**Background**

A university laboratory studies how the muscles of the forearm and hand recover, under voluntary effort and under electrical stimulation. It needs a passive table-top rig that holds a participant's right forearm still and measures what the muscles do. The participant sits beside a table, with the forearm along its edge and the palm down. About 5 rigs a year are wanted.

**Goals**

- Measure all six load components: 1 kN level, 2.5 kN upright and 50 N m about each axis.
- Hold the arm against 100 N at the wrist, up, down or sideways, and 100 N down at the palm, 65 mm further on. The wrist moves 5 mm at most.
- Read within 1% of range after calibration on the laboratory's bench.
- Let the participant free the arm with the other hand.

**Constraints**

- Forearm 76 mm wide and 61 mm deep; wrist 60 by 42 mm; hand turned 18° toward the little finger.
- Table top 25 mm thick; no drilling.
- Plan size within 500 by 350 mm; mass up to 3 kg.
- Underside of arm and hand at most 120 mm above the table.
- The measuring unit withstands splashes and wiping, IP54. Surfaces on the skin must not chafe.
- The calibration bench has a 70 mm centring, six M6 screws on a 60 mm circle and one 5 mm dowel.
- The existing amplifier has six full-bridge channels and gives 5 V at up to 100 mA in all. Its cable takes a 24-pole push-pull plug.
- The stimulator and its stop button are separate.

The maker is a small instrument workshop with machining, woodworking, sheet cutting, printing, sewing and electronics benches, and has outside suppliers for casting, moulding, forming and finishing.

---

**What the arm does to the rig**

1. **Load cases.** I put the measuring axis under the thick of the forearm, 120 mm behind the wrist. 100 N at the wrist then gives 100 × 0.12 = 12 N m, and at the palm 100 × 0.18 = 18 N m, against a range of 50. An axis under the wrist would cut the palm's moment to about 6.5 N m. But the 76 mm foot of the arm support would jut out past a 60 mm wrist, while the forearm is wide enough to cover it.

2. **One column.** From the table up come a board, a six-axis sensor and a splint. Everything the arm does passes through the sensor, and nothing else touches the splint.

**Holding the board without drilling**

3. **A clamp, not weight.** The rig weighs about 24 N, so 100 N upward would lift it. A bought F-clamp gives 1.2 kN. Its jaw bears 84 mm to the left of the sensor axis and 15 mm behind it, which is 30 mm from the board's back edge. An upward pull at the wrist tips the board about that edge with 100 × 0.14 = 14 N m; the clamp holds 1200 × 0.03 = 36 N m.

4. **Board.** 15 mm plywood, 420 × 290 mm. The forearm crosses it at 45° and the clamp stands at right angles to the forearm, so the arm lies along the table's edge. That edge then runs almost under the sensor axis, and the board's back right corner overhangs it. The palm comes about 30 mm inside the table's edge and 95 mm inside the board's front edge, so a downward push there does not tip the board. Against an outward push at the wrist, 100 × 0.11 = 11 N m, the clamp holds 1200 × 0.05 = 60 N m about the table's edge.

5. **Grip.** A 1.5 mm cellular rubber mat spreads the clamp's force. With friction of 0.8 it resists 0.8 × 1200 = 960 N of straight sliding. Twisting about the clamp governs: I estimate 190 N sideways at the wrist.

**Six components from one piece of aluminium**

6. **Six leaning struts.** Two rings are joined by six struts of 2.5 × 4 mm on a 29 mm radius, leaning 38° to and fro. Every load becomes push or pull.
   - Tilt, 50 N m: 50 / (3 × 0.029 × cos 38°) = 730 N in the worst strut.
   - Level, 1 kN: 1000 / (3 × sin 38°) = 540 N.
   - Upright, 2.5 kN: 2500 / (6 × cos 38°) = 530 N.

   At 20° of lean the level force would put 975 N in a strut; at 55° the tilt would put in 1000 N.

7. **Material.** 730 N on 10 mm² is 73 MPa, or 0.1% strain in 7075-T6. Steel of the same section would strain about a third as much. I estimate 184 MPa at the strut's root under one component, against a yield of 503. There are no overload stops; whether full loads that act together need thicker struts is still open.

8. **Slim struts for uneven seats.** Plywood and nylon load the rings unevenly and warp them. Slim, well-slanted struts take little load from that, which protects the bench calibration.

9. **Gauges.** Each flank has one gauge along the strut and one across: 24 gauges in six full bridges. At 350 ohms they draw 6 × 5 / 350 = 86 mA. 120 ohm gauges would draw 250 mA, more than the amplifier gives.

10. **Faces.** Both faces follow the bench's pattern. Six M6 screws at 5 kN each hold 6 × 5000 × 0.15 × 0.03 = 135 N m by friction. Each screw clamps a bonded steel bush, so neither wood nor nylon carries preload.

**Keeping sweat out without a second load path**

11. **Sleeve and soft joint.** A black anodised sleeve sits on the fixed ring and stands 0.8 mm clear of the moving one. Soft silicone, 2 mm wide and 1.5 mm deep, closes the top on a foam cord. I estimate that it adds under 1% to the stiffness, and the sensor is calibrated with it in place. A sliding seal would add friction to every reading.

12. **Other openings.** A cover on an O-ring closes the upper bore, sealant beds the sleeve and socket, and a membrane under the floor lets the inside breathe.

**A splint that the arm can enter**

13. **Open shell.** A closed tube would be stiffer, but a hand does not pass through a hole made for a 60 × 42 mm wrist. The splint is a C, open on the little-finger side. An open shell twists, so its 4 mm wall swells to 18 mm on the thumb side, and a keel runs under the wrist. Formed sheet could not thicken like that; printed PA12 can.

14. **Fit.** There is 61 mm of height over the liner. At the wrist the room narrows from about 53 mm at the mouth to about 43 mm inside, a wedge into which the straps draw the 42 mm wrist.

15. **Straps.** Four hook and loop straps, 20 mm wide, pass through slots in the upper rim and fold back. They peel open with one hand. A sewn eye holds each to the lower rim.

**Wiring**

16. Gauge wires run with slack to a board on the fixed ring's floor. A 24-core loom, 70 mm long, leads through a window between struts to the socket. The length lets its plug lift clear of the sensor for service. The cable leaves from the fixed side, so its pull is not measured.

**Making five a year**

No mould or die pays at this volume.

- Plywood board: routed from below in one set-up.
- Mat, liner and cover: laser cut.
- Foot disc and splint: sintered PA12; the splint is tumbled and lacquered.
- Spring body: turned; faces drilled while the wall is whole; then the struts milled.
- Sleeve: turned from tube, milled, drilled and anodised.
- Circuit board: etched, routed and soldered by hand.
- Straps: cut and sewn.
- Bought: gauges, socket, plug, bushes, screws, dowels, seals, clamp.

**Assembly and service**

1. Press in the dowels with each ring backed, so that the struts carry none of the force. Bond the gauges.
2. Fit the circuit board; solder the wires through the open windows; zero and coat the bridges.
3. Bed and screw on the sleeve; pass the wired socket down the bore and out through its hole; plug in the loom.
4. Push in the cord, pour the seal, add the vent and cover, and calibrate.
5. Stick on the mat, bond the board's bushes, add the foot disc and screw the sensor on from below.
6. Bond the splint's bushes and screw it on, two screws through holes in its crown. Lay the liner.
7. Thread the straps and sew their eyes shut; they are then washed on the splint.
8. Plug in the cable, clamp the board to the table and zero.

To repair the sensor, the silicone is cut and poured anew.

**Check against the brief**

- Six components at full range: missed on the table, where one clamp of 1.2 kN holds neither 1 kN level nor 2.5 kN upward, and past about 190 N sideways at the wrist lets the board twist loose with the arm strapped in. Before release, and before any maximal trial, the rig must get at least three such clamps, since two hold only 2 × 1.2 = 2.4 kN, and a board, within the plan size and 3 kg, on which they can grip on both sides of the sensor axis. Side by side at the present clamp's place, even three would hold only 3 × 36 = 108 N m about the back edge against 2500 × 0.045 = 112 N m; tipping about the other edges is to be checked too. The model still lacks both the three clamps and the board for them. The sensor itself is to be tested on the bench; one component at a time puts at most 73 MPa in a strut, with an estimated 184 at its root. Together they can put 730 + 540 + 530 = 1800 N in one strut, by ratio 454 MPa at its root, and 50 N m of twist adds 470 N, which passes the yield of 503. The laboratory must say which full loads coincide; if all do, the struts must be thicker.
- 100 N at wrist and palm: to be tested; tipping at the wrist has 36 N m against 14.
- Wrist within 5 mm: to be tested. I estimate 1 mm in the splint and at most 2.4 more as the board lifts.
- Reading within 1%: to be tested.
- One-handed release: to be tried by participants. Each strap peels open, but its end, 3 mm thick at the seam, must then be drawn out through the 4 mm slot.
- Forearm: to be tried on an arm of full size. There is 61 mm of height over the liner and about 59 near the elbow end, but there the crown covers only the thumb side, from 20 mm beside the arm's middle. An oval arm is 30.5 × (1 + √(1 − (20/38)²)) = 56 mm high at that point.
- Wrist and 18° turn: to be tried on the same arm. There is about 43 mm of height for a wrist of 42, but the splint's 18° bend ends 22 mm behind the wrist; if the forearm lies askew, the bend must move forward.
- 25 mm table, no drilling: met, 15 + 1.5 + 25 = 41.5 mm in a clamp that opens 50.
- Plan size: met with one clamp, 420 × 314 mm with the splint, within 500 × 350; open with three.
- Mass: estimate 2.4 kg, and 2.4 + 2 × 0.23 = 2.9 kg with three clamps, to be weighed.
- Height: met, 85 mm at the liner and 103 at the palm end, against 120.
- IP54: to be tested.
- Skin contact: edges rounded and tumbled; to be tested on arms.
- Bench faces: met, 70 mm centring, six M6 on 60 mm and a 5 mm dowel. Six channels, 24-pole plug: met, 6 × 4 = 24 cores. Current: met, 86 mA of 100.
- Stimulator and stop button: separate, as asked; the rig has neither.
- Five a year: met without moulds or dies.

Trade-offs that I accept:

- Under 100 N upward the palm may move more than 5 mm.
- A deeper forearm needs its own splint.
- The strap tails must be smoothed down to the lower rim for full hold.

design.py (build123d, millimetres) builds the pieces and their assembly, and ends with product, the parts list, where each made piece names the folder of its shop programs. Its other words: bodies: what moves as one, the first standing still; joins: how the copies of a body hold; joints: a tree, each at 0 in the pose drawn; holds_by: the pair that keeps a setting, or hand, or load; cables: drawn only; order: each copy with the way it comes from, and how far; show: about six seconds of the product at work; stands: false if it is held, hung or bolted down; mounted: what a wall, door or bench holds; in_place: wound, tied or threaded where it sits; carries: the load of its use; yearly: how many are made in a year; spec: the ratings, loads, sizes and flows of such a product; drives: what moves each axis. Part 1 of 2:

FILE: design.py
"""Isometric forearm rig: a splint on a six-axis force and torque sensor, on a board that is clamped to a table."""

import functools
import math

from build123d import *


UP = (Align.CENTER, Align.CENTER, Align.MIN)
DOWN = (Align.CENTER, Align.CENTER, Align.MAX)
LEAD_IN = 0.5

# Base board; its origin lies under the sensor's axis
BOARD_L, BOARD_W, BOARD_T = 420, 290, 15
BOARD_LEFT, BOARD_BACK = 195, 45  # from the sensor's axis to the left and the back edge
BOARD_CBORE_D, LARGE_WASHER_D = 19, 18

# The board's flat underside is faced with firm cellular rubber (1 N/mm3, friction 0.8), which spreads the clamp's force and grips the table
MAT_T, MAT_INSET, MAT_R, MAT_HOLE = 1.5, 10, 5, 20  # flush with the back edge, on which the board would tip, and set in from the others; its holes leave the screws free

# Both faces of the sensor: three raised segments, Ø70 centring, 6 x M6 on Ø60, one Ø5 dowel
SENSOR_H = 50
PILOT_D, PILOT_BORE, SEGMENT_H, GAP_W = 70, 50, 3, 18
BOLT_R, BOLT_D = 30, 6
BOLT_ANGLES = range(15, 360, 60)
BOLT_CORE, BOLT_THREAD_DEPTH, BOLT_CORE_DEPTH = 5, 10.5, 12.1
GAP_ANGLES, DOWEL_ANGLE = (105, 225, 345), 45  # on the measuring face; the fixed face is the same, turned over about its dowel
DOWEL_D, DOWEL_LENGTH, DOWEL_SEAT, DOWEL_DEPTH = 5, 10, 4.98, 7.5
DOWEL_CORE, DOWEL_CORE_DEPTH = 4.8, 8.5
DRILL_POINT = 140
WASHER_BORE, WASHER_D, WASHER_T = 6.4, 12, 1.6

# Each M6 screw clamps a steel bush that is bonded into the board or the splint, so no wood or nylon carries its preload.
# 6 N m gives 5 kN a screw, and a face slips at 135 N m (friction 0.15). 50 N m puts 555 N on a bond, 3.3 MPa at most, with the washer behind it
BUSH_D, BUSH_SEAT = 9, 9.4
BOARD_BUSH_L, BOARD_SCREW_L, SPLINT_BUSH_L, SPLINT_SCREW_L = 10, 20, 6, 16

# Spring body: six struts between a fixed and a measuring ring, slim and well slanted, so that a ring that warps under splint or board hardly loads them.
# The struts bear two and a half times the range on every axis, more than a person can bring to them through the splint, so there are no stops
RING_H, RING_BORE, LOWER_RING_D, UPPER_RING_D = 14, 40, 75.9, 72
RING_EDGE = 0.3  # chamfer on the fixed ring's upper edge, which clears the R0.4 in the corner of the sleeve's seat
FLOOR_Z = 11  # the fixed ring has a floor, which carries the bridge board
WALL_ID, WALL_OD = 54, 62
STRUT_W, STRUT_LEAN, STRUT_ANGLES = 2.5, 38, range(30, 360, 60)
WINDOW_H = SENSOR_H - 2 * RING_H
WINDOW_REACH, WINDOW_FLOOR, WINDOW_R = 19, 23, 3  # beside a strut; from the axis; corner radius
GAUGE_L, GAUGE_W, GAUGE_T, GAUGE_PITCH, GAUGE_R = 5, 3, 0.2, 6, 28.8  # each grid lies along the middle of its flank, where bending gives no strain
TAB_PITCH = 3
TACK_R, TACK_PITCH = 23, 0.5  # where the gauge wires are tacked to the fixed ring, side by side

# Cover of the measuring ring, on an O-ring against drips, with an ear in each gap between the segments
COVER_T, COVER_D, EAR_W, EAR_REACH = 1.21, 49, 17, 34
COVER_SEAL_BORE, COVER_SEAL_CORD, COVER_GROOVE_W, COVER_GROOVE_DEPTH = 43, 1.5, 2, 1.15
SMALL_D, SMALL_CLEAR, SMALL_CORE, SMALL_LENGTH = 2.5, 2.9, 2.05, 6
SMALL_THREAD_DEPTH, SMALL_CORE_DEPTH, EAR_SCREW_PITCH = 6, 7.5, 10

# Soft silicone (25 Shore A), poured on a foam cord, joins sleeve and measuring ring all round and lies flush with both, so that nothing runs in or stands there.
# Seal and cord add 0.2 kN/mm level and 0.06 upright, under 1% of the struts' stiffness, and the sensor is calibrated with them in place
SEAL_D, SEAL_T, BACKING_CORD = 76, 1.5, 2.5  # the joint is 2 wide
VENT_D, VENT_PATCH_D, VENT_PATCH_T = SMALL_CORE, 10, 0.3  # the inside breathes and dries through a membrane under the floor, so warmth and weather give no false Fz

# Bridge board on three spacers
PCB_T, PCB_D, LOBE_D, LOBE_SPAN, LOBE_EDGE, LOBE_ANGLES = 1.6, 33, 38, 68, 1, (60, 180, 300)
SPACER_R, SPACER_ANGLES, SPACER_H, PCB_HOLE, PCB_SCREW_L = 12, (0, 120, 240), 3, 2.7, 10
PAD_RADII, PAD_STEP, PAD_HOLE = (17.4, 15.9), 8, 0.5  # the two wire holes of a gauge; degrees between gauges
HEADER_L, HEADER_W, HEADER_H, LOOM_PLUG_H = 15.3, 3.4, 2.5, 4.5
HEADER_PITCH, HEADER_ROWS, HEADER_HOLE = 1.27, 12, 0.65
PCB_Z = FLOOR_Z + SPACER_H

# Sleeve, socket and plug
SLEEVE_D, SLEEVE_H, SLEEVE_EDGE = 80, 44, 0.8
SLEEVE_BORE, SLEEVE_SEAT = 73.6, 76  # 0.8 clear of the measuring ring
SLEEVE_SCREW_ANGLES, SLEEVE_SCREW_Z = (30, 150), 8.5  # two screws hold and clock it on the fixed ring
SOCKET_Z, SOCKET_FACE, SOCKET_SPOT_D = 24, 39.3, 13
SOCKET_THREAD, SOCKET_PITCH, SOCKET_FLAT, SOCKET_DEPTH = 10, 0.5, 4.5, 10  # it goes in from inside, and a flat keeps it from turning
SOCKET_WALL, SOCKET_PLAY, SOCKET_HOLE_R = 2.3, 0.1, 1.6  # between the two spot faces; round the socket; corners of its hole
SOCKET_FLANGE_D, SOCKET_FLANGE_T, SOCKET_NUT_T = 12, 1.5, 1.7
NOSE_D, NOSE_L, LATCH_AT, LATCH_H = 7, 8, 6, 0.35
PLUG_D, GRIP_L, BOOT_L, RELIEF_D, RELIEF_L, CABLE_D = 13, 15, 18, 11, 13, 7
COLLAR_D, COLLAR_L, PIP_D, PIP_AT = 12, 2, 3, 10  # the bare ring behind the release sleeve; the pip on the boot that tells a thumb where the key is
CAP_D, CAP_H, CAP_LUG, CAP_EYE = 12.5, 10, 8, 1.6
CAP_PLACES = ((77, 11, 180), (33, 37, -20))  # x, y, way of the lug
LABEL_L, LABEL_H, LABEL_T, LABEL_Z, LABEL_ANGLE = 76, 25, 0.15, 12, -144
FERRULE_D, FERRULE_L, LANYARD_D = 2.2, 7, 0.8

# Foot disc, and the pedestal that is part of the splint
ADAPTER_D, ADAPTER_PILOT, ADAPTER_DOWEL = 76, 70.6, 5.6
FOOT_H, FOOT_FLOOR, FOOT_SEAM = 5, 3, 0.5
PEDESTAL_H, PEDESTAL_SKIRT = 19, 1.5
PEDESTAL_CBORE_D, DRIVER_HOLE = 12.6, 6.5  # two of the screws are reached through the crown
BOARD_CBORE_DEPTH = BOARD_T + FOOT_FLOOR - BOARD_BUSH_L

# Splint: x runs to the hand, y to the thumb, z = 0 lies PEDESTAL_H above the sensor.
# 100 N moves the wrist by 1 mm and the palm by 3 mm, at 11 MPa (15 in the corner of a palm vent). It bears about 300 N at the palm, where the sensor's range ends at 280 N
ARM_ANGLE = -45
WRIST_START, WRIST_R, WRIST_ANGLE = 60, 120, 18  # the hand turns toward the little finger
SHELL_T, SHELL_END_T = 4, 2.5
# Middle of the plain wall, along the arm: station, lower lip y, floor z, lower radius, thumb side y, upper radius, crown z, upper lip y and z.
# Then, by so much: the lower lip stands above the floor (brim), the wall swells outward on the thumb side (spine) and downward (keel),
# and the crown swells inward (brow), to a wedge into which the straps draw wrist and hand
SHELL_ROWS = (
    (-52, -22, -3.5, 24, 44, 17, 59, 26, 59, 5, 0, 0, 0),
    (-48, -31, -4, 24, 44, 19, 59, 24, 59, 6, 0, 0, 0),
    (-40, -37, -5, 24, 44, 20, 59, 22, 59, 7, 1, 0, 0),
    (-27, -40, -6, 24, 44, 21, 59, 18, 59, 8, 4, 0, 0),
    (-10, -41, -6.5, 24, 44, 22, 59, 14, 59, 9, 8, 0, 0),
    (10, -41, -6.5, 24, 43, 22, 59, 12, 58.5, 9.5, 11, 0, 0),
    (30, -39, -3.5, 24, 42, 23, 58.5, 10, 58, 7, 13, 0, 0),
    (50, -37, 1, 23, 40, 24, 58, 7, 57.5, 3, 14, 1, 0),
    (70, -33, 2, 22, 38, 24, 57.5, 1, 56.5, 2, 14, 2, 3),
    (90, -17, 0.5, 22, 37, 24, 56.5, -11, 55.5, 1, 14, 3, 7),
    (110, -6, -1.5, 22, 37, 24, 56, -18, 55, -0.5, 13, 3, 10),
    (130, -4, -2, 22, 38, 24, 55, -18, 54.5, -1, 11, 3, 10),
    (150, -2, 0, 22, 40, 24, 54, -13, 52.5, -2, 10, 4, 8),
    (170, -1, 3.5, 21, 41, 23, 53, -11, 51.5, -3, 8.5, 5, 7),
    (185, 2, 8, 19, 40, 21, 52, -2, 50.5, -3.5, 6.5, 5.5, 5),
    (197, 6, 11, 17, 38, 18, 50, 7, 49, -3, 4.5, 4, 2),
    (204, 12, 12.5, 15, 37, 15, 48.5, 14, 48, -1.5, 2, 2, 0),
    (208, 21, 13, 14, 37, 14, 48, 21, 48, 0, 0, 0, 0),
)
RIM_W, BROW_W, FLOOR_SHARE = 8, 26, 0.3  # the wall stays plain along each rim; behind that the crown swells over this width, the floor over this share of its own
THUMB_AT, THUMB_L, THUMB_W, THUMB_SHARE = 161, 42, 26, 0.65  # the share: how far up the lower radius its middle lies
THUMB_DEPTH, THUMB_FLARE, THUMB_EDGE = 16, 6, 1.2
CELL_L, CELL_W, CELL_PITCH, CELL_BORDER, CELL_COLUMNS = 12, 8.5, 14, 13, range(-30, 170, 14)
PALM_CELL_L, PALM_CELL_W, PALM_CELL_PITCH, PALM_BORDER, PALM_COLUMNS = 7, 5.5, 9.5, 7, (184, 192, 200)
CELL_DEPTH, CELL_ABOVE, FLOOR_COLUMNS = 26, 28, (*CELL_COLUMNS[6:9], *PALM_COLUMNS[1:])  # only these columns of vents run down into the floor
SLOT_L, SLOT_W, SLOT_IN = 21, 4, 7  # strap slots, from the middle of the rim
LINER_L, LINER_W, LINER_T, LINER_Y, LINER_Z = 44, 32, 2, 2, -6  # between the screws, which stay free

# Straps of hook and loop tape. Each: its station; the circles (y, z, radius) on which it lies on the arm; those of its tail
# The turn round the upper rim leaves the closure a quarter of the pull: smoothed down to the lower rim, 50 of hook or more holds a strap to 280 N at the least
TAPE_W, TAPE_T, WRAP_R = 20, 1.5, 3.5
SEAM_L = 7  # hook tape to loop tape: two bar tacks, sewn flat
# An eye of tape holds each strap on the lower rim. Its inner leg laps the loop tape by 30 and is box-stitched to it while both lie flat. Once it is threaded,
# two bar tacks through all three layers, sewn by hand 11 and 18 from the rim, shut it for good: 500 N each, against 280 N in a strap at the end of the sensor's range
EYE_OUTER_L = 20  # its outer leg, from the rim
EYE_L, EYE_TIP, EYE_KNEE, EYE_GAP = 78, 0.5, 9, 4  # as cut; its sealed end; from the rim to where the inner leg meets the loop tape, and to that tape's end
TAIL_CUTS = {2: (11, 18)}  # the second tail is cut on the slant, so far along and across
STRAPS = (
    (1, ((2, 20, 36),), ((-29.5, 19.5, 10), (-7, -10, 42), (-54, -52, 0))),
    (51, ((-10, 22, 29.5),), ((-32.7, 23.5, 10), (-44, -15, 0))),
    (120, ((-7, 28, 24), (-23, 42, 7.5)), ((-7, -19.5, 0),)),
    (160, ((-6, 27, 20.5),), ((-36, 4.5, -15), (-53, -21, -32), (-63, -59, 0))),
)

# F-clamp: the rail stands on its origin, the jaws point to -x, z = 0 is the top of the board
CLAMP_AT, CLAMP_ANGLE, CLAMP_THROAT = (-43, 56), 45, 57.5  # a throat of 50 from the rail's edge
RAIL_W, RAIL_T, RAIL_TOP, RAIL_L = 15, 5, 16.5, 105
JAW_T, JAW_H, JAW_BACK, JAW_WEB, JAW_FLANGE, JAW_FOOT = 12, 17, 10, 5, 2.5, (20, 17, 3)
JAW_NOSE, JAW_BLEND, JAW_EDGE = 7, 1.5, 0.6
TABLE_T, ARM_DROP, ARM_H, ARM_NUT_H = 25, 14, 16, 12
SPINDLE_D, SPINDLE_PITCH, SPINDLE_L, SPINDLE_HEAD, PAD_D, PAD_H, TOMMY_L = 8, 1.25, 42, 10, 18, 6, 55
CLAMPED = BOARD_T + MAT_T + TABLE_T

# Heights above the clamp's lowest point
TABLE_Z = SPINDLE_HEAD + SPINDLE_L + PAD_H + TABLE_T
BOARD_Z = TABLE_Z + MAT_T + BOARD_T
SENSOR_Z = BOARD_Z + FOOT_FLOOR
PEDESTAL_Z = SENSOR_Z + SENSOR_H
SPLINT_Z = PEDESTAL_Z + PEDESTAL_H


def polar(radius, angle, z=0):
    return Vector(radius * math.cos(math.radians(angle)), radius * math.sin(math.radians(angle)), z)


BOLTS = [polar(BOLT_R, a) for a in BOLT_ANGLES]
SPACERS = [polar(SPACER_R, a) for a in SPACER_ANGLES]
EAR_SCREWS = [polar(BOLT_R, a) + polar(side * EAR_SCREW_PITCH / 2, a + 90) for a in GAP_ANGLES for side in (-1, 1)]
SPLINT_BOLTS = [p.rotate(Axis.Z, -ARM_ANGLE) for p in BOLTS]
CROWN_HOLES = [p for p in SPLINT_BOLTS if p.Y > BOLT_R / 2]
MEASURING_FACE = Pos(0, 0, SENSOR_H)
FIXED_FACE = Rot(0, 0, 2 * DOWEL_ANGLE) * Rot(180, 0, 0)
DOWEL = polar(BOLT_R, DOWEL_ANGLE)


def radial(radius, angle, z):
    """A place on a round side; z points outward."""
    return Plane(polar(radius, angle, z), x_dir=polar(1, angle + 90), z_dir=polar(1, angle)).location


def turned(points):
    """Half section of a round piece from its (radius, z) corners."""
    with BuildSketch(Plane.XZ, mode=Mode.PRIVATE) as half:
        Polygon(*points, align=None)
    return half.sketch


def blind_hole(d, depth, core, core_depth):
    """A tapped or reamed hole with the drill's point beyond it, from z = 0 down."""
    tip = core_depth + core / 2 / math.tan(math.radians(DRILL_POINT / 2))
    with BuildPart(mode=Mode.PRIVATE) as hole:
        revolve(turned([(0, 0), (d / 2, 0), (d / 2, -depth), (core / 2, -depth), (core / 2, -core_depth), (0, -tip)]), Axis.Z)
    return hole.part


def straights(circles):
    """The straight runs (start, end, heading) of a band laid round circles (y, z, radius); a positive radius turns left."""
    runs = []
    for (y0, z0, r0), (y1, z1, r1) in zip(circles, circles[1:]):
        heading = math.degrees(math.atan2(z1 - z0, y1 - y0) - math.asin((r1 - r0) / math.hypot(y1 - y0, z1 - z0)))
        runs.append((Vector(y0, z0) + polar(r0, heading - 90), Vector(y1, z1) + polar(r1, heading - 90), heading))
    return runs


def turns(circles):
    """The angle through which that band turns on each circle between its ends."""
    runs = straights(circles)
    return [(b[2] - a[2]) % math.copysign(360, r) for a, b, (_, _, r) in zip(runs, runs[1:], circles[1:])]


def band_line(circles, offset=0):
    """Lines and arcs of that band, offset to its left."""
    runs = [(a + polar(offset, h + 90), b + polar(offset, h + 90), h) for a, b, h in straights(circles)]
    edges = [Edge.make_line(*runs[0][:2])]
    for (_, end, heading), (start, stop, _), (y, z, r), turn in zip(runs, runs[1:], circles[1:], turns(circles)):
        edges += [Edge.make_three_point_arc(end, Vector(y, z) + polar(r - offset, heading + turn / 2 - 90), start), Edge.make_line(start, stop)]
    return edges


def band(circles, thickness):
    """The section of that band."""
    right, left = band_line(circles, -thickness / 2), band_line(circles, thickness / 2)
    return Face(Wire([Edge.make_line(left[0] @ 0, right[0] @ 0), *right, Edge.make_line(right[-1] @ 1, left[-1] @ 1), *left[::-1]]))


def station(s):
    """The plane across the arm at s along it."""
    bent = min(max(math.degrees((s - WRIST_START) / WRIST_R), 0), WRIST_ANGLE)
    on_arc = Vector(WRIST_START, -WRIST_R) + polar(WRIST_R, 90 - bent)
    return Plane(on_arc + polar(s - WRIST_START - WRIST_R * math.radians(bent), -bent), x_dir=polar(1, 90 - bent), z_dir=polar(1, -bent))


def ease(value, start, end):
    """Rises smoothly from 0 at start to 1 at end."""
    return math.sin(math.pi / 2 * min(max((value - start) / (end - start), 0), 1)) ** 2


def shell_row(s):
    a, b = next((a, b) for a, b in zip(SHELL_ROWS, SHELL_ROWS[1:]) if s <= b[0])
    return [u + (v - u) * (s - a[0]) / (b[0] - a[0]) for u, v in zip(a[1:], b[1:])]


def shell_line(s):
    """The middle of the plain wall at s, from the lower lip round the thumb side to the upper lip."""
    lip, floor, low_r, side, top_r, crown, top_y, top_z, *_ = shell_row(s)
    return [(lip, floor, 0), (side - low_r, floor + low_r, low_r), (side - top_r, crown - top_r, top_r), (top_y, top_z, 0)]


def shell_point(s, offset, plain):
    """Where a point of the plain wall, so far inside its middle, comes to lie: spine and keel move the outer face, the brow the inner one, the brim both."""
    lip, floor, _, side, _, crown, top_y, _, brim, spine, keel, brow = shell_row(s)
    y, z, _ = plain
    high = (z - floor - offset) / (crown - floor - 2 * offset)
    inboard = ease(y - lip - RIM_W, 0, FLOOR_SHARE * (side - lip))
    z += brim * (1 - high) * (1 - inboard)
    if offset < 0:
        return Vector(y + spine * ease(y, max(lip, top_y), side), z - keel * (1 - high) * inboard)
    if offset > 0:
        return Vector(y, z - brow * high * ease(y - top_y - RIM_W, 0, BROW_W))
    return Vector(y, z)


def shell_face(s, offset, steps=30):
    line = Wire(band_line(shell_line(s), offset))
    return Edge.make_spline([shell_point(s, offset, line @ (k / steps)) for k in range(steps + 1)],
                            [line % end * line.length / steps for end in (0, 1)], parameters=list(range(steps + 1)), scale=False)


def lower_lip(s):
    return shell_point(s, 0, Vector(*shell_line(s)[0]))


def shell_section(s, wall):
    """The C-shaped section at s: two smooth faces and two round rims."""
    outer, inner = shell_face(s, -wall / 2), shell_face(s, wall / 2)
    lower, upper = (Edge.make_bezier(a @ end, a @ end + a % end * bulge, b @ end + b % end * bulge, b @ end)
                    for a, b, end, bulge in ((inner, outer, 0, -wall * 2 / 3), (outer, inner, 1, wall * 2 / 3)))
    return station(s) * Face(Wire([lower, outer, upper, inner]))


def room_section(s):
    """The room for the arm at s, out to the middle of the wall."""
    middle = shell_face(s, 0)
    corner = Vector((middle @ 0).X, (middle @ 1).Y)
    return station(s) * Face(Wire([middle, Edge.make_line(middle @ 1, corner), Edge.make_line(corner, middle @ 0)]))


def on_shell(s, run):
    """A plane on the inner face at s, so far round the plain wall from the lower lip (from the upper lip if negative)."""
    line, across = Wire(band_line(shell_line(s), SHELL_T / 2)), station(s)
    share = run / line.length % 1
    way = line.tangent_at(share)
    return Plane(across.from_local_coords(shell_point(s, SHELL_T / 2, line @ share)), x_dir=across.z_dir, z_dir=across.y_dir * way.X - across.x_dir * way.Y)


def thumb_plane():
    lip, corner = band_line(shell_line(THUMB_AT), SHELL_T / 2)[:2]
    return on_shell(THUMB_AT, lip.length + corner.length * THUMB_SHARE)


def cells(columns, size, pitch, border):
    """Staggered vents, clear of the rims, the straps, the driver's holes and the thumb hole."""
    thumb, planes = thumb_plane(), []
    for k, s in enumerate(columns):
        edges = band_line(shell_line(s), SHELL_T / 2)
        length, middle = sum(e.length for e in edges), edges[0].length + edges[1].length + edges[2].length / 2
        for run in (middle + pitch * (n + k % 2 / 2) for n in range(-6, 6)):
            if border < run < length - border:
                plane = on_shell(s, run)
                at, off = plane.origin, thumb.to_local_coords(plane.origin)
                at_driver = any(math.hypot(at.X - p.X, at.Y - p.Y) < DRIVER_HOLE / 2 + size for p in CROWN_HOLES)
                at_strap = min(run, length - run) < SLOT_IN + SLOT_W + size and any(abs(s - strap[0]) < SLOT_L / 2 + SLOT_W + size for strap in STRAPS)
                at_thumb = math.hypot(off.X / (THUMB_L / 2 + size), math.hypot(off.Y, off.Z) / ((THUMB_W + THUMB_FLARE) / 2 + size)) < 1
                if (at.Z > CELL_ABOVE or s in FLOOR_COLUMNS) and not (at_driver or at_strap or at_thumb):
                    planes.append(plane)
    return planes


def strap_foot(strap):
    """The circle round the lower rim, and the straight run (start, end, heading) from it to the arm on which the eye's outer leg lies."""
    s, ((y, z, r), *_), _ = strap
    low = lower_lip(s)
    rim = (low.X, low.Y, -WRAP_R)
    return rim, *straights([rim, (y, z, -r - TAPE_T)])[0]


def eye_line(strap):
    """The eye: down the inner face of the loop tape, through the lower slot, round the rim and up the loop tape's outer face."""
    y, z, r = strap[1][0]
    rim, leaves, meets, heading = strap_foot(strap)
    knee, end = leaves + polar(EYE_KNEE, heading) + polar(2 * TAPE_T + WRAP_R, heading - 90), leaves + polar(EYE_OUTER_L, heading)
    bight = [(knee.X, knee.Y, WRAP_R), (rim[0] + SLOT_IN - WRAP_R, *rim[1:]), rim, (end.X, end.Y, 0)]
    inside = meets + polar(2 * TAPE_T, heading - 90)
    on_arm = EYE_L - EYE_TIP - Wire(band_line([(inside.X, inside.Y, 0), *bight])).length
    onward = heading - math.degrees(on_arm / (r - TAPE_T))
    start = Vector(y, z) + polar(r - TAPE_T, onward + 90) + polar(EYE_TIP, onward)
    return [(start.X, start.Y, 0), (y, z, r - TAPE_T), *bight]


def loop_line(strap):
    """The loop tape: from between the legs of its eye up over the arm, out through the upper slot and back over that rim."""
    s, arm, _ = strap
    shell = shell_line(s)
    top = Vector(*shell[-1][:2])
    top_slot = top - polar(SLOT_IN - WRAP_R, straights(shell)[-1][2])
    (_, leaves, _, heading), top_rim = strap_foot(strap), (top.X, top.Y, WRAP_R)
    arm = [(y, z, -r) for y, z, r in arm]
    start = leaves + polar(EYE_GAP, heading) + polar(TAPE_T, heading - 90)
    over, _, down = straights([top_rim, (*arm[-1][:2], -arm[-1][2])])[0]
    end = over + polar(SEAM_L, down)
    return [(start.X, start.Y, 0), *arm, (top_slot.X, top_slot.Y, WRAP_R), top_rim, (end.X, end.Y, 0)]


def hook_line(strap):
    """The hook tape: sewn on the loop tape's end and pressed down on it over the arm, and on the eye as far as the tail lets it; the tail hangs free."""
    _, arm, tail = strap
    over, _, down = straights(loop_line(strap))[-1]
    start = over + polar(TAPE_T, down - 90)
    return [(start.X, start.Y, 0), *((y, z, r + TAPE_T) for y, z, r in arm[::-1]), *tail]


def lean(k):
    """The struts lean to and fro."""
    return STRUT_LEAN * (-1) ** k


def window_corners(slant):
    """The window on one side of a strut, seen from outside, about the strut's middle."""
    flank, shift = STRUT_W / 2 / math.cos(math.radians(slant)), WINDOW_H / 2 * math.tan(math.radians(slant))
    return [(flank - shift, -WINDOW_H / 2), (WINDOW_REACH, -WINDOW_H / 2), (WINDOW_REACH, WINDOW_H / 2), (flank + shift, WINDOW_H / 2)]


def gauge_plane(k, side, level):
    """On a flank of strut k: x points away from the axis, z off the flank."""
    strut = Rot(0, 0, STRUT_ANGLES[k]) * Pos(GAUGE_R, 0, SENSOR_H / 2) * Rot(-lean(k), 0, 0)
    return Plane(strut * Pos(0, side * STRUT_W / 2, level * GAUGE_PITCH / 2) * Rot(-side * 90, 0, 0))


def pad_angle(k, side, level):
    """Where the wires of that gauge enter the bridge board; each lobe serves two struts."""
    way = 1 if lean(k) > 0 else -1
    return LOBE_ANGLES[k // 2] - way * PAD_STEP * (2 - side * way - level / 2)


GAUGES = {"Axial gauge": 1, "Cross gauge": -1}  # the level of each on its flank
FLANKS = [(k, side) for k in range(len(STRUT_ANGLES)) for side in (1, -1)]


def make_base_board():
    with BuildPart() as board:
        with Locations((-BOARD_LEFT, BOARD_BACK)):
            Box(BOARD_L, BOARD_W, BOARD_T, align=(Align.MIN, Align.MAX, Align.MIN))
        with Locations(*BOLTS):
            Hole(BUSH_SEAT / 2)
            Cylinder(BOARD_CBORE_D / 2, BOARD_CBORE_DEPTH, align=UP, mode=Mode.SUBTRACT)
    return board.part


def make_grip_mat():
    with BuildPart() as mat:
        with BuildSketch():
            with Locations((MAT_INSET - BOARD_LEFT, BOARD_BACK)):
                RectangleRounded(BOARD_L - 2 * MAT_INSET, BOARD_W - MAT_INSET, MAT_R, align=(Align.MIN, Align.MAX))
            with Locations(*BOLTS):
                Circle(MAT_HOLE / 2, mode=Mode.SUBTRACT)
        extrude(amount=MAT_T)
    return mat.part


def make_foot_disc():
    with BuildPart() as disc:
        Cylinder(ADAPTER_D / 2, FOOT_H, align=UP)
        with Locations((0, 0, FOOT_FLOOR)):
            Cylinder(ADAPTER_PILOT / 2, FOOT_H, align=UP, mode=Mode.SUBTRACT)
        chamfer(disc.edges().group_by(Axis.Z)[-1] + disc.edges().group_by(Axis.Z)[0], LEAD_IN)
        with BuildSketch(Plane.XZ):
            with Locations((ADAPTER_D / 2, FOOT_H / 2)):
                Rectangle(FOOT_SEAM, FOOT_SEAM, rotation=45)
        revolve(axis=Axis.Z, mode=Mode.SUBTRACT)
        with Locations(*BOLTS):
            Hole(BUSH_SEAT / 2)
        with Locations(DOWEL):
            Hole(ADAPTER_DOWEL / 2)
    return disc.part


def make_spring_body():
    top, roof, c = SENSOR_H - SEGMENT_H, SENSOR_H - RING_H, LEAD_IN
    bolt = blind_hole(BOLT_D, BOLT_THREAD_DEPTH, BOLT_CORE, BOLT_CORE_DEPTH)
    dowel = blind_hole(DOWEL_SEAT, DOWEL_DEPTH, DOWEL_CORE, DOWEL_CORE_DEPTH)
    small = blind_hole(SMALL_D, SMALL_THREAD_DEPTH, SMALL_CORE, SMALL_CORE_DEPTH)
    with BuildPart() as body:
        revolve(turned([
            (PILOT_BORE / 2 + c, 0), (PILOT_D / 2 - c, 0), (PILOT_D / 2, c), (PILOT_D / 2, SEGMENT_H),
            (LOWER_RING_D / 2 - c, SEGMENT_H), (LOWER_RING_D / 2, SEGMENT_H + c), (LOWER_RING_D / 2, RING_H - RING_EDGE), (LOWER_RING_D / 2 - RING_EDGE, RING_H),
            (WALL_OD / 2, RING_H), (WALL_OD / 2, roof), (UPPER_RING_D / 2, roof), (UPPER_RING_D / 2, top - c), (UPPER_RING_D / 2 - c, top),
            (PILOT_D / 2, top), (PILOT_D / 2, SENSOR_H - c), (PILOT_D / 2 - c, SENSOR_H), (PILOT_BORE / 2 + c, SENSOR_H), (PILOT_BORE / 2, SENSOR_H - c), (PILOT_BORE / 2, top),
            (RING_BORE / 2 + c, top), (RING_BORE / 2, top - c), (RING_BORE / 2, roof), (WALL_ID / 2, roof), (WALL_ID / 2, RING_H), (RING_BORE / 2, RING_H),
            (RING_BORE / 2, FLOOR_Z), (0, FLOOR_Z), (0, SEGMENT_H), (PILOT_BORE / 2, SEGMENT_H), (PILOT_BORE / 2, c)]), Axis.Z)
        for k, angle in enumerate(STRUT_ANGLES):  # a window on each side of each strut
            with BuildSketch(Plane(radial(WINDOW_FLOOR, angle, SENSOR_H / 2))) as windows:
                for turn in (0, 180):
                    Polygon(*window_corners(lean(k)), align=None, rotation=turn)
                fillet(windows.vertices(), WINDOW_R)
            extrude(amount=SLEEVE_D / 2 - WINDOW_FLOOR, mode=Mode.SUBTRACT)
        for face in (MEASURING_FACE, FIXED_FACE):
            with Locations(face):
                with PolarLocations(BOLT_R, len(GAP_ANGLES), GAP_ANGLES[0]):
                    Box(PILOT_D - PILOT_BORE, GAP_W, SEGMENT_H, align=DOWN, mode=Mode.SUBTRACT)
                with Locations(*BOLTS):
                    add(bolt, mode=Mode.SUBTRACT)
                with Locations(DOWEL):
                    add(dowel, mode=Mode.SUBTRACT)
        with Locations(*(Pos(p.X, p.Y, top) for p in EAR_SCREWS), *(radial(LOWER_RING_D / 2, a, SLEEVE_SCREW_Z) for a in SLEEVE_SCREW_ANGLES)):
            add(small, mode=Mode.SUBTRACT)
        with BuildSketch(Plane.XY.offset(top)):  # groove of the cover's seal
            Circle(COVER_SEAL_BORE / 2 + COVER_GROOVE_W)
            Circle(COVER_SEAL_BORE / 2, mode=Mode.SUBTRACT)
        extrude(amount=-COVER_GROOVE_DEPTH, mode=Mode.SUBTRACT)
        with Locations(*SPACERS):  # threads for the bridge board
            Cylinder(SMALL_D / 2, FLOOR_Z, align=UP, mode=Mode.SUBTRACT)
        Cylinder(VENT_D / 2, FLOOR_Z, align=UP, mode=Mode.SUBTRACT)
    return body.part


def socket_hole():
    """The round hole with a flat, which lies toward -y."""
    with BuildSketch(mode=Mode.PRIVATE) as hole:
        Circle(SOCKET_THREAD / 2 + SOCKET_PLAY)
        with Locations((0, -SOCKET_FLAT - SOCKET_PLAY)):
            Rectangle(SOCKET_SPOT_D, SOCKET_SPOT_D, align=(Align.CENTER, Align.MIN), mode=Mode.INTERSECT)
        fillet(hole.vertices().filter_by(lambda v: v.Y < -SOCKET_FLAT), SOCKET_HOLE_R)
    return hole.sketch


def make_sleeve():
    e, c, seat, ledge = SLEEVE_EDGE, LEAD_IN, RING_H - SEGMENT_H, SLEEVE_H - SEAL_T - BACKING_CORD
    with BuildPart() as sleeve:
        revolve(turned([
            (SLEEVE_SEAT / 2 + c, 0), (SLEEVE_D / 2 - e, 0), (SLEEVE_D / 2, e), (SLEEVE_D / 2, SLEEVE_H - e), (SLEEVE_D / 2 - e, SLEEVE_H),
            (SEAL_D / 2, SLEEVE_H), (SEAL_D / 2, ledge), (SLEEVE_BORE / 2, ledge), (SLEEVE_BORE / 2, seat + c), (SLEEVE_BORE / 2 + c, seat), (SLEEVE_SEAT / 2, seat), (SLEEVE_SEAT / 2, c)]), Axis.Z)
        face = Plane(radial(SOCKET_FACE, 0, SOCKET_Z - SEGMENT_H))
        with Locations(face):  # a spot face on each side of the wall
            Cylinder(SOCKET_SPOT_D / 2, SOCKET_DEPTH, align=UP, mode=Mode.SUBTRACT)
        with Locations(face.offset(-SOCKET_WALL)):
            Cylinder(SOCKET_SPOT_D / 2, SOCKET_DEPTH, align=DOWN, mode=Mode.SUBTRACT)
        with BuildSketch(face):
            add(socket_hole())
        extrude(amount=-SOCKET_WALL, mode=Mode.SUBTRACT)
        with Locations(*(radial(SLEEVE_D / 2, a, SLEEVE_SCREW_Z - SEGMENT_H) for a in SLEEVE_SCREW_ANGLES)):
            Cylinder(SMALL_CLEAR / 2, SMALL_LENGTH, mode=Mode.SUBTRACT)
    return sleeve.part


def make_upper_cover():
    with BuildPart() as cover:
        with BuildSketch():
            Circle(COVER_D / 2)
            with PolarLocations(EAR_REACH / 2, len(GAP_ANGLES), GAP_ANGLES[0]):
                RectangleRounded(EAR_REACH, EAR_W, 2)
            with Locations(*EAR_SCREWS):
                Circle(SMALL_CLEAR / 2, mode=Mode.SUBTRACT)
        extrude(amount=COVER_T)
    return cover.part


def make_bridge_board():
    with BuildPart() as pcb:
        with BuildSketch() as outline:
            for angle in LOBE_ANGLES:
                Polygon((0, 0), *(polar(LOBE_D, angle + side * LOBE_SPAN / 2) for side in (-1, 1)), align=None)
            Circle(LOBE_D / 2, mode=Mode.INTERSECT)
            Circle(PCB_D / 2)
            fillet(outline.vertices().filter_by(lambda v: abs(v.Y) > 1), LOBE_EDGE)
            with Locations(*SPACERS):
                Circle(PCB_HOLE / 2, mode=Mode.SUBTRACT)
            with Locations(*(polar(r, pad_angle(*flank, level)) for flank in FLANKS for level in GAUGES.values() for r in PAD_RADII)):
                Circle(PAD_HOLE / 2, mode=Mode.SUBTRACT)
            with GridLocations(HEADER_PITCH, HEADER_PITCH, 2, HEADER_ROWS):
                Circle(HEADER_HOLE / 2, mode=Mode.SUBTRACT)
        extrude(amount=PCB_T)
    return pcb.part


@functools.cache
def make_splint():
    with BuildPart(mode=Mode.PRIVATE) as pedestal:  # it stands on the sensor and rises into the wall
        with Locations((0, 0, -PEDESTAL_H - PEDESTAL_SKIRT)):
            Cylinder(ADAPTER_D / 2, 2 * PEDESTAL_H, align=UP)
            Cylinder(ADAPTER_PILOT / 2, PEDESTAL_SKIRT, align=UP, mode=Mode.SUBTRACT)
        chamfer(pedestal.edges().group_by(Axis.Z)[0], LEAD_IN)
        loft([room_section(row[0]) for row in SHELL_ROWS if row[0] < WRIST_START], mode=Mode.SUBTRACT)
        with BuildSketch(Plane(station(STRAPS[0][0]).from_local_coords(lower_lip(STRAPS[0][0])))):  # room for the first strap
            RectangleRounded(SLOT_L + 1, 2 * SLOT_IN + SLOT_W + 1, 2.5)
        extrude(amount=2 * WRAP_R, both=True, mode=Mode.SUBTRACT)
    with BuildPart() as splint:
        loft([shell_section(row[0], SHELL_T if row in SHELL_ROWS[1:-1] else SHELL_END_T) for row in SHELL_ROWS])
        add(pedestal.part)
        for depth, flare in ((THUMB_DEPTH / 2, 0), (-THUMB_DEPTH, THUMB_FLARE)):  # the thumb hole widens outward and has round edges
            with BuildSketch(thumb_plane().offset(depth)):
                Ellipse(THUMB_L / 2, THUMB_W / 2 + flare)
        loft(mode=Mode.SUBTRACT)
        fillet(splint.faces(Select.LAST).sort_by_distance(thumb_plane().origin)[0].edges().filter_by(lambda e: e.length > THUMB_W / 2), THUMB_EDGE)
        for columns, long, wide, *layout in ((CELL_COLUMNS, CELL_L, CELL_W, CELL_PITCH, CELL_BORDER), (PALM_COLUMNS, PALM_CELL_L, PALM_CELL_W, PALM_CELL_PITCH, PALM_BORDER)):
            with BuildSketch(*(plane.offset(SHELL_T) for plane in cells(columns, wide, *layout))):
                with BuildLine():  # a long hexagon with round corners
                    corners = [polar(0.45 if angle % 60 else 0.5, angle) for angle in range(0, 360, 30)]
                    Spline(*((p.X * long, p.Y * wide) for p in corners), periodic=True)
                make_face()
            extrude(amount=-CELL_DEPTH, mode=Mode.SUBTRACT)
        with BuildSketch(*(on_shell(s, run).offset(SHELL_T) for s, _, _ in STRAPS for run in (SLOT_IN, -SLOT_IN))):
            RectangleRounded(SLOT_L, SLOT_W, 1.5)
        extrude(amount=-3 * SHELL_T, mode=Mode.SUBTRACT)
        with BuildSketch(Plane.XY.offset(LINER_Z)):  # bed of the liner
            with Locations((0, LINER_Y)):
                RectangleRounded(LINER_L + 1, LINER_W + 1, 8.5)
        extrude(amount=PEDESTAL_H, mode=Mode.SUBTRACT)
        with Locations(*(p + Vector(0, 0, SPLINT_BUSH_L - PEDESTAL_H) for p in SPLINT_BOLTS)):
            Cylinder(BUSH_SEAT / 2, SPLINT_BUSH_L, align=DOWN, mode=Mode.SUBTRACT)
            Cylinder(PEDESTAL_CBORE_D / 2, PEDESTAL_H + SPLINT_BUSH_L, align=UP, mode=Mode.SUBTRACT)
        with Locations(*CROWN_HOLES):
            Cylinder(DRIVER_HOLE / 2, ADAPTER_D, align=UP, mode=Mode.SUBTRACT)
        with Locations(polar(BOLT_R, DOWEL_ANGLE - ARM_ANGLE, -PEDESTAL_H)):
            Cylinder(ADAPTER_DOWEL / 2, DOWEL_D, align=UP, mode=Mode.SUBTRACT)
    return splint.part


def make_liner():
    with BuildPart() as liner:
        with BuildSketch():
            RectangleRounded(LINER_L, LINER_W, 8)
        extrude(amount=LINER_T)
    return liner.part


def tape(circles, cut=None):
    with BuildPart() as strip:
        extrude(band(circles, TAPE_T), amount=TAPE_W / 2, both=True)
        if cut:
            _, end, heading = straights(circles)[-1]
            with BuildSketch(Plane(end + Vector(0, 0, TAPE_W / 2), x_dir=polar(-1, heading), z_dir=polar(1, heading - 90))):
                Polygon((0, 0), (cut[0], 0), (0, cut[1]), align=None)
            extrude(amount=TAPE_T, both=True, mode=Mode.SUBTRACT)
    return strip.part


def make_loop_tape(n):
    return tape(loop_line(STRAPS[n - 1]))


def make_hook_tape(n):
    return tape(hook_line(STRAPS[n - 1]), TAIL_CUTS.get(n))


def make_eye_tape(n):
    return tape(eye_line(STRAPS[n - 1]))


# Bought parts

def make_button_screw(d, length, head_d, head_h, key):
    """ISO 7380."""
    with BuildPart() as screw:
        with BuildSketch(Plane.XZ):
            with BuildLine():
                Polyline((head_d / 5, head_h), (0, head_h), (0, -length), (0.4 * d, -length), (d / 2, 0.1 * d - length), (d / 2, 0), (head_d / 2, 0), (head_d / 2, 0.15 * head_h))
                RadiusArc((head_d / 2, 0.15 * head_h), (head_d / 5, head_h), -head_d / 2)
            make_face()
        revolve(axis=Axis.Z)
        with BuildSketch(Plane.XY.offset(head_h)):
            RegularPolygon(key / 2, 6, major_radius=False)
        extrude(amount=-0.6 * head_h, mode=Mode.SUBTRACT)
    return screw.part


def make_ring(bore, outside, height):
    """A washer, spacer, bush or ferrule."""
    with BuildPart() as ring:
        Cylinder(outside / 2, height, align=UP)
        Hole(bore / 2)
    return ring.part


def make_dowel():
    with BuildPart() as pin:
        Cylinder(DOWEL_D / 2, DOWEL_LENGTH, align=UP)
        chamfer(pin.edges().filter_by(GeomType.CIRCLE), LEAD_IN)
    return pin.part


def make_o_ring(bore, cord):
    with BuildPart() as seal:
        Torus((bore + cord) / 2, cord / 2)
    return seal.part


def make_gap_seal():
    """The cured silicone; z = 0 is the top of the sleeve."""
    inner, outer, c = UPPER_RING_D / 2, SEAL_D / 2, LEAD_IN
    foot = (math.sqrt(BACKING_CORD ** 2 - (outer - inner) ** 2) - BACKING_CORD) / 2 - SEAL_T  # where the cord meets the walls
    with BuildPart() as seal:
        with BuildSketch(Plane.XZ):
            with BuildLine():
                Polyline((inner, foot), (inner, -c), (inner - c, 0), (outer, 0), (outer, foot))
                ThreePointArc((outer, foot), ((inner + outer) / 2, -SEAL_T), (inner, foot))
            make_face()
        revolve(axis=Axis.Z)
    return seal.part


def make_vent_patch():
    with BuildPart() as patch:
        Cylinder(VENT_PATCH_D / 2, VENT_PATCH_T, align=DOWN)
    return patch.part


def make_label():
    with BuildPart() as label:
        with BuildSketch(Plane.XZ):
            with Locations((SLEEVE_D / 2, 0)):
                Rectangle(LABEL_T, LABEL_H, align=Align.MIN)
        revolve(axis=Axis.Z, revolution_arc=math.degrees(2 * LABEL_L / SLEEVE_D))
    return label.part


def make_gauge(grid):
    """Carrier, with the measuring grid in its middle and two solder tabs."""
    with BuildPart() as gauge:
        Box(GAUGE_W, GAUGE_L, GAUGE_T, align=UP)
        with BuildSketch(Plane.XY.offset(GAUGE_T)):
            Rectangle(*grid)
            with Locations(*((-1, side * TAB_PITCH / 2) for side in (-1, 1))):
                Rectangle(0.7, 1)
        extrude(amount=GAUGE_T / 2)
    return gauge.part


def make_header():
    with BuildPart() as header:
        Box(HEADER_W, HEADER_L, HEADER_H, align=UP)
        with Locations((0, 0, HEADER_H)):
            Box(HEADER_W / 2 + 0.04, HEADER_L - 1, LOOM_PLUG_H / 2, align=UP)
    return header.part


def make_loom_plug():
    with BuildPart() as plug:
        Box(HEADER_W, HEADER_L, LOOM_PLUG_H, align=UP)
        Box(HEADER_W / 2, HEADER_L - 1, LOOM_PLUG_H / 2, align=UP, mode=Mode.SUBTRACT)
    return plug.part


def make_socket():
    """Push-pull receptacle, 24 poles, for mounting from behind; z = 0 is the sleeve's outer spot face."""
    r, top, flange = SOCKET_THREAD / 2, SOCKET_NUT_T, -SOCKET_WALL - SOCKET_FLANGE_T
    with BuildPart() as socket:
        revolve(turned([(0, -SOCKET_DEPTH), (r - 0.7, -SOCKET_DEPTH), (r - 0.7, flange), (SOCKET_FLANGE_D / 2, flange), (SOCKET_FLANGE_D / 2, -SOCKET_WALL), (r, -SOCKET_WALL),
                        (r, top), (NOSE_D / 2, top), (NOSE_D / 2, top - NOSE_L), (0, top - NOSE_L)]), Axis.Z)
        with Locations((0, 0, top - LATCH_AT)):  # groove for the plug's latch
            Cylinder(NOSE_D / 2 + LATCH_H + 0.05, 4 * LATCH_H, mode=Mode.SUBTRACT)
        with Locations((0, -SOCKET_FLAT, -SOCKET_WALL)):
            Box(SOCKET_THREAD, r, SOCKET_WALL + top, align=(Align.CENTER, Align.MAX, Align.MIN), mode=Mode.SUBTRACT)
    return socket.part


def make_socket_nut():
    """Its ring nut, with two spanner flats."""
    with BuildPart() as nut:
        Cylinder(SOCKET_FLANGE_D / 2, SOCKET_NUT_T, align=UP)
        Box(SOCKET_FLANGE_D, SOCKET_FLANGE_D - 1, SOCKET_NUT_T, align=UP, mode=Mode.INTERSECT)
        Hole(SOCKET_THREAD / 2)
    return nut.part


def make_plug():
    """Its plug: the latching nose and the ribbed release sleeve."""
    with BuildPart() as plug:
        Cylinder(PLUG_D / 2, GRIP_L - COLLAR_L, align=UP)
        chamfer(plug.edges().filter_by(GeomType.CIRCLE), LEAD_IN)
        with BuildSketch(*(Plane.XY.offset(z) for z in range(3, 12, 2))):
            Circle(PLUG_D)
            Circle(PLUG_D / 2 - 0.3, mode=Mode.SUBTRACT)
        extrude(amount=0.6, mode=Mode.SUBTRACT)
        r, tip = NOSE_D / 2 - 0.02, LEAD_IN - NOSE_L
        revolve(turned([(r - 0.4, 0), (r - 0.4, tip), (r, tip), (r, -LATCH_AT - 2 * LATCH_H), (r + LATCH_H, -LATCH_AT + LATCH_H), (r, -LATCH_AT + 2 * LATCH_H), (r, 0)]), Axis.Z)
        with PolarLocations(r, 6):  # slits between the latch fingers
            Box(2, 0.8, NOSE_L, align=DOWN, mode=Mode.SUBTRACT)
        Cylinder(r - 1, -tip, align=DOWN)  # contact block
    return plug.part


def make_plug_collar():
    """The plug's plated body, where it shows between release sleeve and boot."""
    with BuildPart() as collar:
        Cylinder(COLLAR_D / 2, COLLAR_L, align=DOWN)
        chamfer(collar.edges().filter_by(GeomType.CIRCLE), 0.3)
    return collar.part


def make_plug_boot():
    """The plug's overmould with its slotted bend relief."""
    with BuildPart() as boot:
        revolve(turned([(0, 0), (PLUG_D / 2 - 1, 0), (PLUG_D / 2, 1), (PLUG_D / 2, BOOT_L - 6), (RELIEF_D / 2, BOOT_L - 3),
                        (RELIEF_D / 2, BOOT_L + RELIEF_L - 2), (CABLE_D / 2 + 1, BOOT_L + RELIEF_L), (0, BOOT_L + RELIEF_L)]), Axis.Z)
        for k in range(3):
            with BuildSketch(Plane.XY.offset(BOOT_L + 4 * k)):
                Circle(PLUG_D / 2)
                Circle(CABLE_D / 2 + 0.3, mode=Mode.SUBTRACT)
                Rectangle(PLUG_D + 1, 2, rotation=90 * k, mode=Mode.SUBTRACT)
            extrude(amount=1.5, mode=Mode.SUBTRACT)
        with Locations((0, PLUG_D / 2 - PIP_D / 4, PIP_AT)):
            Sphere(PIP_D / 2)
    return boot.part


def make_dust_cap():
    with BuildPart() as cap:
        Cylinder(CAP_D / 2, CAP_H, align=UP)
        fillet(cap.edges().sort_by(Axis.Z)[0], 1.5)
        with BuildSketch(Plane.XZ):  # the eye for its lanyard
            with Locations((CAP_LUG - 1.5, CAP_H / 2 - 1)):
                SlotOverall(6, 2 * CAP_EYE)
            with Locations((CAP_LUG, CAP_H / 2 - 1)):
                Circle(CAP_EYE / 2, mode=Mode.SUBTRACT)
        extrude(amount=CAP_EYE / 2, both=True)
        with Locations((0, 0, 2)):
            Cylinder(CAP_D / 2 - 1.2, CAP_H, align=UP, mode=Mode.SUBTRACT)
    return cap.part


def make_clamp_frame():
    """The fixed jaw on its rail: an arched web with a blunt nose, on a flange and a foot, blended into a block round the rail."""
    tip, front = -CLAMP_THROAT - JAW_FOOT[0] / 2, -JAW_BACK
    with BuildPart() as frame:
        with BuildSketch(Plane.XY.offset(JAW_FOOT[2])) as plan:
            RectangleRounded(2 * JAW_BACK, JAW_T, JAW_BLEND)
            with Locations((tip + JAW_BLEND, 0)):
                Rectangle(CLAMP_THROAT + JAW_BACK, JAW_WEB, align=(Align.MIN, Align.CENTER))
            fillet(plan.vertices().filter_by_position(Axis.Y, -JAW_WEB / 2, JAW_WEB / 2), JAW_BLEND)
        extrude(amount=JAW_H)
        with BuildSketch(Plane.XZ):
            with BuildLine():
                Polyline((front, JAW_H), (JAW_BACK + 1, JAW_H), (JAW_BACK + 1, 0), (tip, 0), (tip, JAW_NOSE))
                TangentArc((front, JAW_H), (tip, JAW_NOSE), tangent=(-1, 0))
            make_face()
        extrude(amount=JAW_T, both=True, mode=Mode.INTERSECT)
        fillet(frame.edges().filter_by(lambda e: e.bounding_box().min.Z > JAW_NOSE and (e.center() - Vector(front, 0, JAW_H)).length > JAW_EDGE), JAW_EDGE)
        with BuildSketch(Plane.XZ):
            Polygon((-CLAMP_THROAT, 0.5), (JAW_BACK, 2), (JAW_BACK, 2 + JAW_FLANGE), (-CLAMP_THROAT, 0.5 + JAW_FLANGE), align=None)
        extrude(amount=JAW_T / 2 + 1, both=True)
        with Locations((0, 0, JAW_H)):  # the rail's end lies just under the top of the block
            Box(RAIL_W, RAIL_T, JAW_H - RAIL_TOP, align=DOWN, mode=Mode.SUBTRACT)
        with BuildSketch():
            with Locations((-CLAMP_THROAT, 0)):
                RectangleRounded(*JAW_FOOT[:2], 3)
        extrude(amount=JAW_FOOT[2])
        with Locations((0, 0, RAIL_TOP)):
            Box(RAIL_W, RAIL_T, RAIL_L, align=DOWN)
        with Locations((0, 0, RAIL_TOP - RAIL_L + 2)):  # end rivet
            Cylinder(2, RAIL_T + 3, rotation=(90, 0, 0))
    return frame.part


def make_clamp_arm():
    """The sliding arm; z = 0 is its top."""
    with BuildPart() as arm:
        with BuildSketch(Plane.XZ):
            Polygon((JAW_BACK, 0), (-CLAMP_THROAT, 0), (-CLAMP_THROAT, -ARM_H / 2), (-JAW_BACK, -ARM_H), (JAW_BACK, -ARM_H), align=None)
        extrude(amount=JAW_T / 2, both=True)
        with Locations((-CLAMP_THROAT, 0)):
            Cylinder(SPINDLE_D, ARM_NUT_H, align=DOWN)
            Hole(SPINDLE_D / 2)
        Box(RAIL_W + 0.2, RAIL_T + 0.2, ARM_H, align=DOWN, mode=Mode.SUBTRACT)
    return arm.part


def make_clamp_spindle():
    """Pad, spindle and tommy bar; z = 0 is the pad's face."""
    r, neck = SPINDLE_D / 2, -PAD_H - SPINDLE_L
    with BuildPart() as spindle:
        revolve(turned([(0, 0), (0, neck - SPINDLE_HEAD), (r + 2, neck - SPINDLE_HEAD), (r + 2, neck), (r, neck), (r, -PAD_H), (r + 1, -PAD_H), (PAD_D / 2, -2), (PAD_D / 2, 0)]), Axis.Z)
        with Locations((0, 0, neck - SPINDLE_HEAD / 2)):
            Cylinder(2.5, TOMMY_L, rotation=(90, 0, 0))
    return spindle.part

# Places
SENSOR = Pos(0, 0, SENSOR_Z)
SLEEVE_TOP = SENSOR * Pos(0, 0, SEGMENT_H + SLEEVE_H)
ARM = Pos(0, 0, SPLINT_Z) * Rot(0, 0, ARM_ANGLE)
SOCKET = SENSOR * radial(SOCKET_FACE, 0, SOCKET_Z)
PLUG = SOCKET * Pos(0, 0, SOCKET_NUT_T)
CLAMP = Pos(*CLAMP_AT, BOARD_Z) * Rot(0, 0, CLAMP_ANGLE)
SPINDLE = CLAMP * Pos(-CLAMP_THROAT, 0, -CLAMPED)
FACES = (SENSOR * FIXED_FACE, SENSOR * MEASURING_FACE)
CAPS = [Pos(x, y, BOARD_Z) * Rot(0, 0, way) for x, y, way in CAP_PLACES]
FERRULES = [Pos(59, 10.5, BOARD_Z + 4) * Rot(0, 90, 0), PLUG * Pos(0, RELIEF_D / 2 + 1, GRIP_L + BOOT_L + 6.5) * Rot(-90, 0, 0), Pos(43, 6, BOARD_Z + 14) * Rot(0, 135, 0)]
STRAP_PLACES = [ARM * station(s).location for s, _, _ in STRAPS]
BOARD_SEATS = [Pos(p.X, p.Y, SENSOR_Z - BOARD_BUSH_L) * Rot(180, 0, 0) for p in BOLTS]
SPLINT_SEATS = [Pos(p.X, p.Y, PEDESTAL_Z + SPLINT_BUSH_L) for p in BOLTS]

if __name__ == "__main__":
    board_screw, splint_screw = (make_button_screw(BOLT_D, length, 10.5, 3.3, 4) for length in (BOARD_SCREW_L, SPLINT_SCREW_L))
    cover_screw, circuit_screw = (make_button_screw(SMALL_D, length, 4.7, 1.4, 1.5) for length in (SMALL_LENGTH, PCB_SCREW_L))
    board_bush, splint_bush = (make_ring(WASHER_BORE, BUSH_D, length) for length in (BOARD_BUSH_L, SPLINT_BUSH_L))
    washer, large_washer = (make_ring(WASHER_BORE, outside, WASHER_T) for outside in (WASHER_D, LARGE_WASHER_D))
    axial_gauge, cross_gauge = make_gauge((1.2, 3.6)), make_gauge((1.7, 1.6))
    spacer, ferrule = make_ring(PCB_HOLE, 5, SPACER_H), make_ring(LANYARD_D, FERRULE_D, FERRULE_L)
    dowel, cap = make_dowel(), make_dust_cap()
    assembly = Compound(children=[
        Pos(0, 0, TABLE_Z + MAT_T) * make_base_board(),  # Base board-1
        Pos(0, 0, TABLE_Z) * make_grip_mat(),  # Grip mat-1
        Pos(0, 0, BOARD_Z) * make_foot_disc(),  # Foot disc-1
        SENSOR * make_spring_body(),  # Spring body-1
        SENSOR * Pos(0, 0, SEGMENT_H) * make_sleeve(),  # Sleeve-1
        SLEEVE_TOP * Pos(0, 0, -SEAL_T - BACKING_CORD / 2) * make_o_ring((UPPER_RING_D + SEAL_D) / 2 - BACKING_CORD, BACKING_CORD),  # Backing cord-1
        SLEEVE_TOP * make_gap_seal(),  # Gap seal-1
        SENSOR * Pos(0, 0, SEGMENT_H) * make_vent_patch(),  # Vent patch-1
        SENSOR * Pos(0, 0, LABEL_Z) * Rot(0, 0, LABEL_ANGLE) * make_label(),  # Label-1
        FACES[1] * Pos(0, 0, COVER_SEAL_CORD / 2 - COVER_GROOVE_DEPTH - SEGMENT_H) * make_o_ring(COVER_SEAL_BORE, COVER_SEAL_CORD),  # Cover seal-1
        *[SENSOR * gauge_plane(*flank, GAUGES["Axial gauge"]).location * axial_gauge for flank in FLANKS],  # Axial gauge
        *[SENSOR * gauge_plane(*flank, GAUGES["Cross gauge"]).location * cross_gauge for flank in FLANKS],  # Cross gauge
        FACES[1] * Pos(0, 0, -SEGMENT_H) * make_upper_cover(),  # Upper cover-1
        *[FACES[1] * Pos(p.X, p.Y, COVER_T - SEGMENT_H) * cover_screw for p in EAR_SCREWS],  # Cover screw
        *[SENSOR * radial(SLEEVE_D / 2, a, SLEEVE_SCREW_Z) * cover_screw for a in SLEEVE_SCREW_ANGLES],  # Cover screw
        *[SENSOR * Pos(p.X, p.Y, FLOOR_Z) * spacer for p in SPACERS],  # Spacer
        SENSOR * Pos(0, 0, PCB_Z) * make_bridge_board(),  # Bridge board-1
        *[SENSOR * Pos(p.X, p.Y, PCB_Z + PCB_T) * circuit_screw for p in SPACERS],  # Circuit screw
        SENSOR * Pos(0, 0, PCB_Z + PCB_T) * make_header(),  # Header-1
        SENSOR * Pos(0, 0, PCB_Z + PCB_T + HEADER_H) * make_loom_plug(),  # Loom plug-1
        SOCKET * make_socket(),  # Socket-1
        SOCKET * make_socket_nut(),  # Socket nut-1
        PLUG * make_plug(),  # Plug-1
        PLUG * Pos(0, 0, GRIP_L) * make_plug_collar(),  # Plug collar-1
        PLUG * Pos(0, 0, GRIP_L) * make_plug_boot(),  # Plug boot-1
        *[place * cap for place in CAPS],  # Dust cap
        *[place * ferrule for place in FERRULES],  # Ferrule
        *[face * Pos(polar(BOLT_R, DOWEL_ANGLE, -DOWEL_DEPTH)) * dowel for face in FACES],  # Dowel
        *[place * Pos(0, 0, -BOARD_BUSH_L) * board_bush for place in BOARD_SEATS],  # Board bush
        *[place * large_washer for place in BOARD_SEATS],  # Large washer
        *[place * Pos(0, 0, WASHER_T) * board_screw for place in BOARD_SEATS],  # Sensor screw
        ARM * make_splint(),  # Splint-1
        *[place * Pos(0, 0, -SPLINT_BUSH_L) * splint_bush for place in SPLINT_SEATS],  # Splint bush
        *[place * washer for place in SPLINT_SEATS],  # Washer
        *[place * Pos(0, 0, WASHER_T) * splint_screw for place in SPLINT_SEATS],  # Splint screw
        ARM * Pos(0, LINER_Y, LINER_Z) * make_liner(),  # Liner-1
        STRAP_PLACES[0] * make_loop_tape(1),  # Loop tape 1-1
        STRAP_PLACES[1] * make_loop_tape(2),  # Loop tape 2-1
        STRAP_PLACES[2] * make_loop_tape(3),  # Loop tape 3-1
        STRAP_PLACES[3] * make_loop_tape(4),  # Loop tape 4-1
        STRAP_PLACES[0] * make_hook_tape(1),  # Hook tape 1-1
        STRAP_PLACES[1] * make_hook_tape(2),  # Hook tape 2-1
        STRAP_PLACES[2] * make_hook_tape(3),  # Hook tape 3-1
        STRAP_PLACES[3] * make_hook_tape(4),  # Hook tape 4-1
        STRAP_PLACES[0] * make_eye_tape(1),  # Eye tape 1-1
        STRAP_PLACES[1] * make_eye_tape(2),  # Eye tape 2-1
        STRAP_PLACES[2] * make_eye_tape(3),  # Eye tape 3-1
        STRAP_PLACES[3] * make_eye_tape(4),  # Eye tape 4-1
        CLAMP * make_clamp_frame(),  # Clamp frame-1
        CLAMP * Pos(0, 0, -CLAMPED - ARM_DROP) * make_clamp_arm(),  # Clamp arm-1
        SPINDLE * make_clamp_spindle(),  # Clamp spindle-1
    ])


def at(place, x=0, y=0, z=0):
    return [round(v, 3) for v in (place * Pos(x, y, z)).position]


def way(place, x=0, y=0, z=0):
    return [round(v, 4) for v in (place * Pos(x, y, z)).position - place.position]


def copies(name, first, last):
    return [f"{name}-{n}" for n in range(first, last + 1)]


def thread(male, d, pitch, start, end):
    return {"male": male, "d": d, "pitch": pitch, "from": start, "to": end}


def gauge_wires():
    """Two enamelled wires from each gauge: down to the fixed ring, where a dab of silicone holds them, and in a slack bow to their holes in the bridge board."""
    for flank in FLANKS:
        for level in GAUGES.values():
            gauge, angle = SENSOR * gauge_plane(*flank, level).location, pad_angle(*flank, level)
            for side, radius in zip((-1, 1), PAD_RADII):
                tack = polar(TACK_R, angle, RING_H + GAUGE_T) + polar(side * TACK_PITCH / 2, angle + 90)
                yield {"d": 0.25, "finish": "copper", "through": [
                    ["frame", at(gauge, -1, side * TAB_PITCH / 2, 2 * GAUGE_T), way(gauge, -1, 0, 0.2)],
                    ["frame", at(SENSOR, *tack), way(SENSOR, *polar(-1, angle))],
                    ["frame", at(SENSOR, *polar(radius + 1.5, angle, PCB_Z + PCB_T + 3)), way(SENSOR, *polar(-1, angle))],
                    ["frame", at(SENSOR, *polar(radius, angle, PCB_Z + PCB_T)), [0, 0, -1]]]}


def loom():
    """Four cores for each bridge, 70 long: from the loom plug in a loop under the cover, and through a window to the socket. The plug lifts 30 clear of the sensor."""
    for k, colour in enumerate(("brown", "red", "orange", "yellow", "green", "blue")):
        contact, y = polar(2.5, (0, 60, 300, 240, 120, 180)[k]), (2.5 - k) * 2 * HEADER_PITCH
        yield {"d": 1.3, "finish": f"{colour} plastic", "through": [
            ["frame", at(SENSOR, 0, y, PCB_Z + PCB_T + HEADER_H + LOOM_PLUG_H), [0, 0, 1]],
            ["frame", at(SENSOR, -7, y, 35), [0, 0, 1]], ["frame", at(SENSOR, 1, y, 43), [1, 0, 0]], ["frame", at(SENSOR, 12, 0.8 * y, 33), [0.4, 0, -1]],
            ["frame", at(SOCKET, contact.X, contact.Y, -SOCKET_DEPTH), [1, 0, 0]]]}
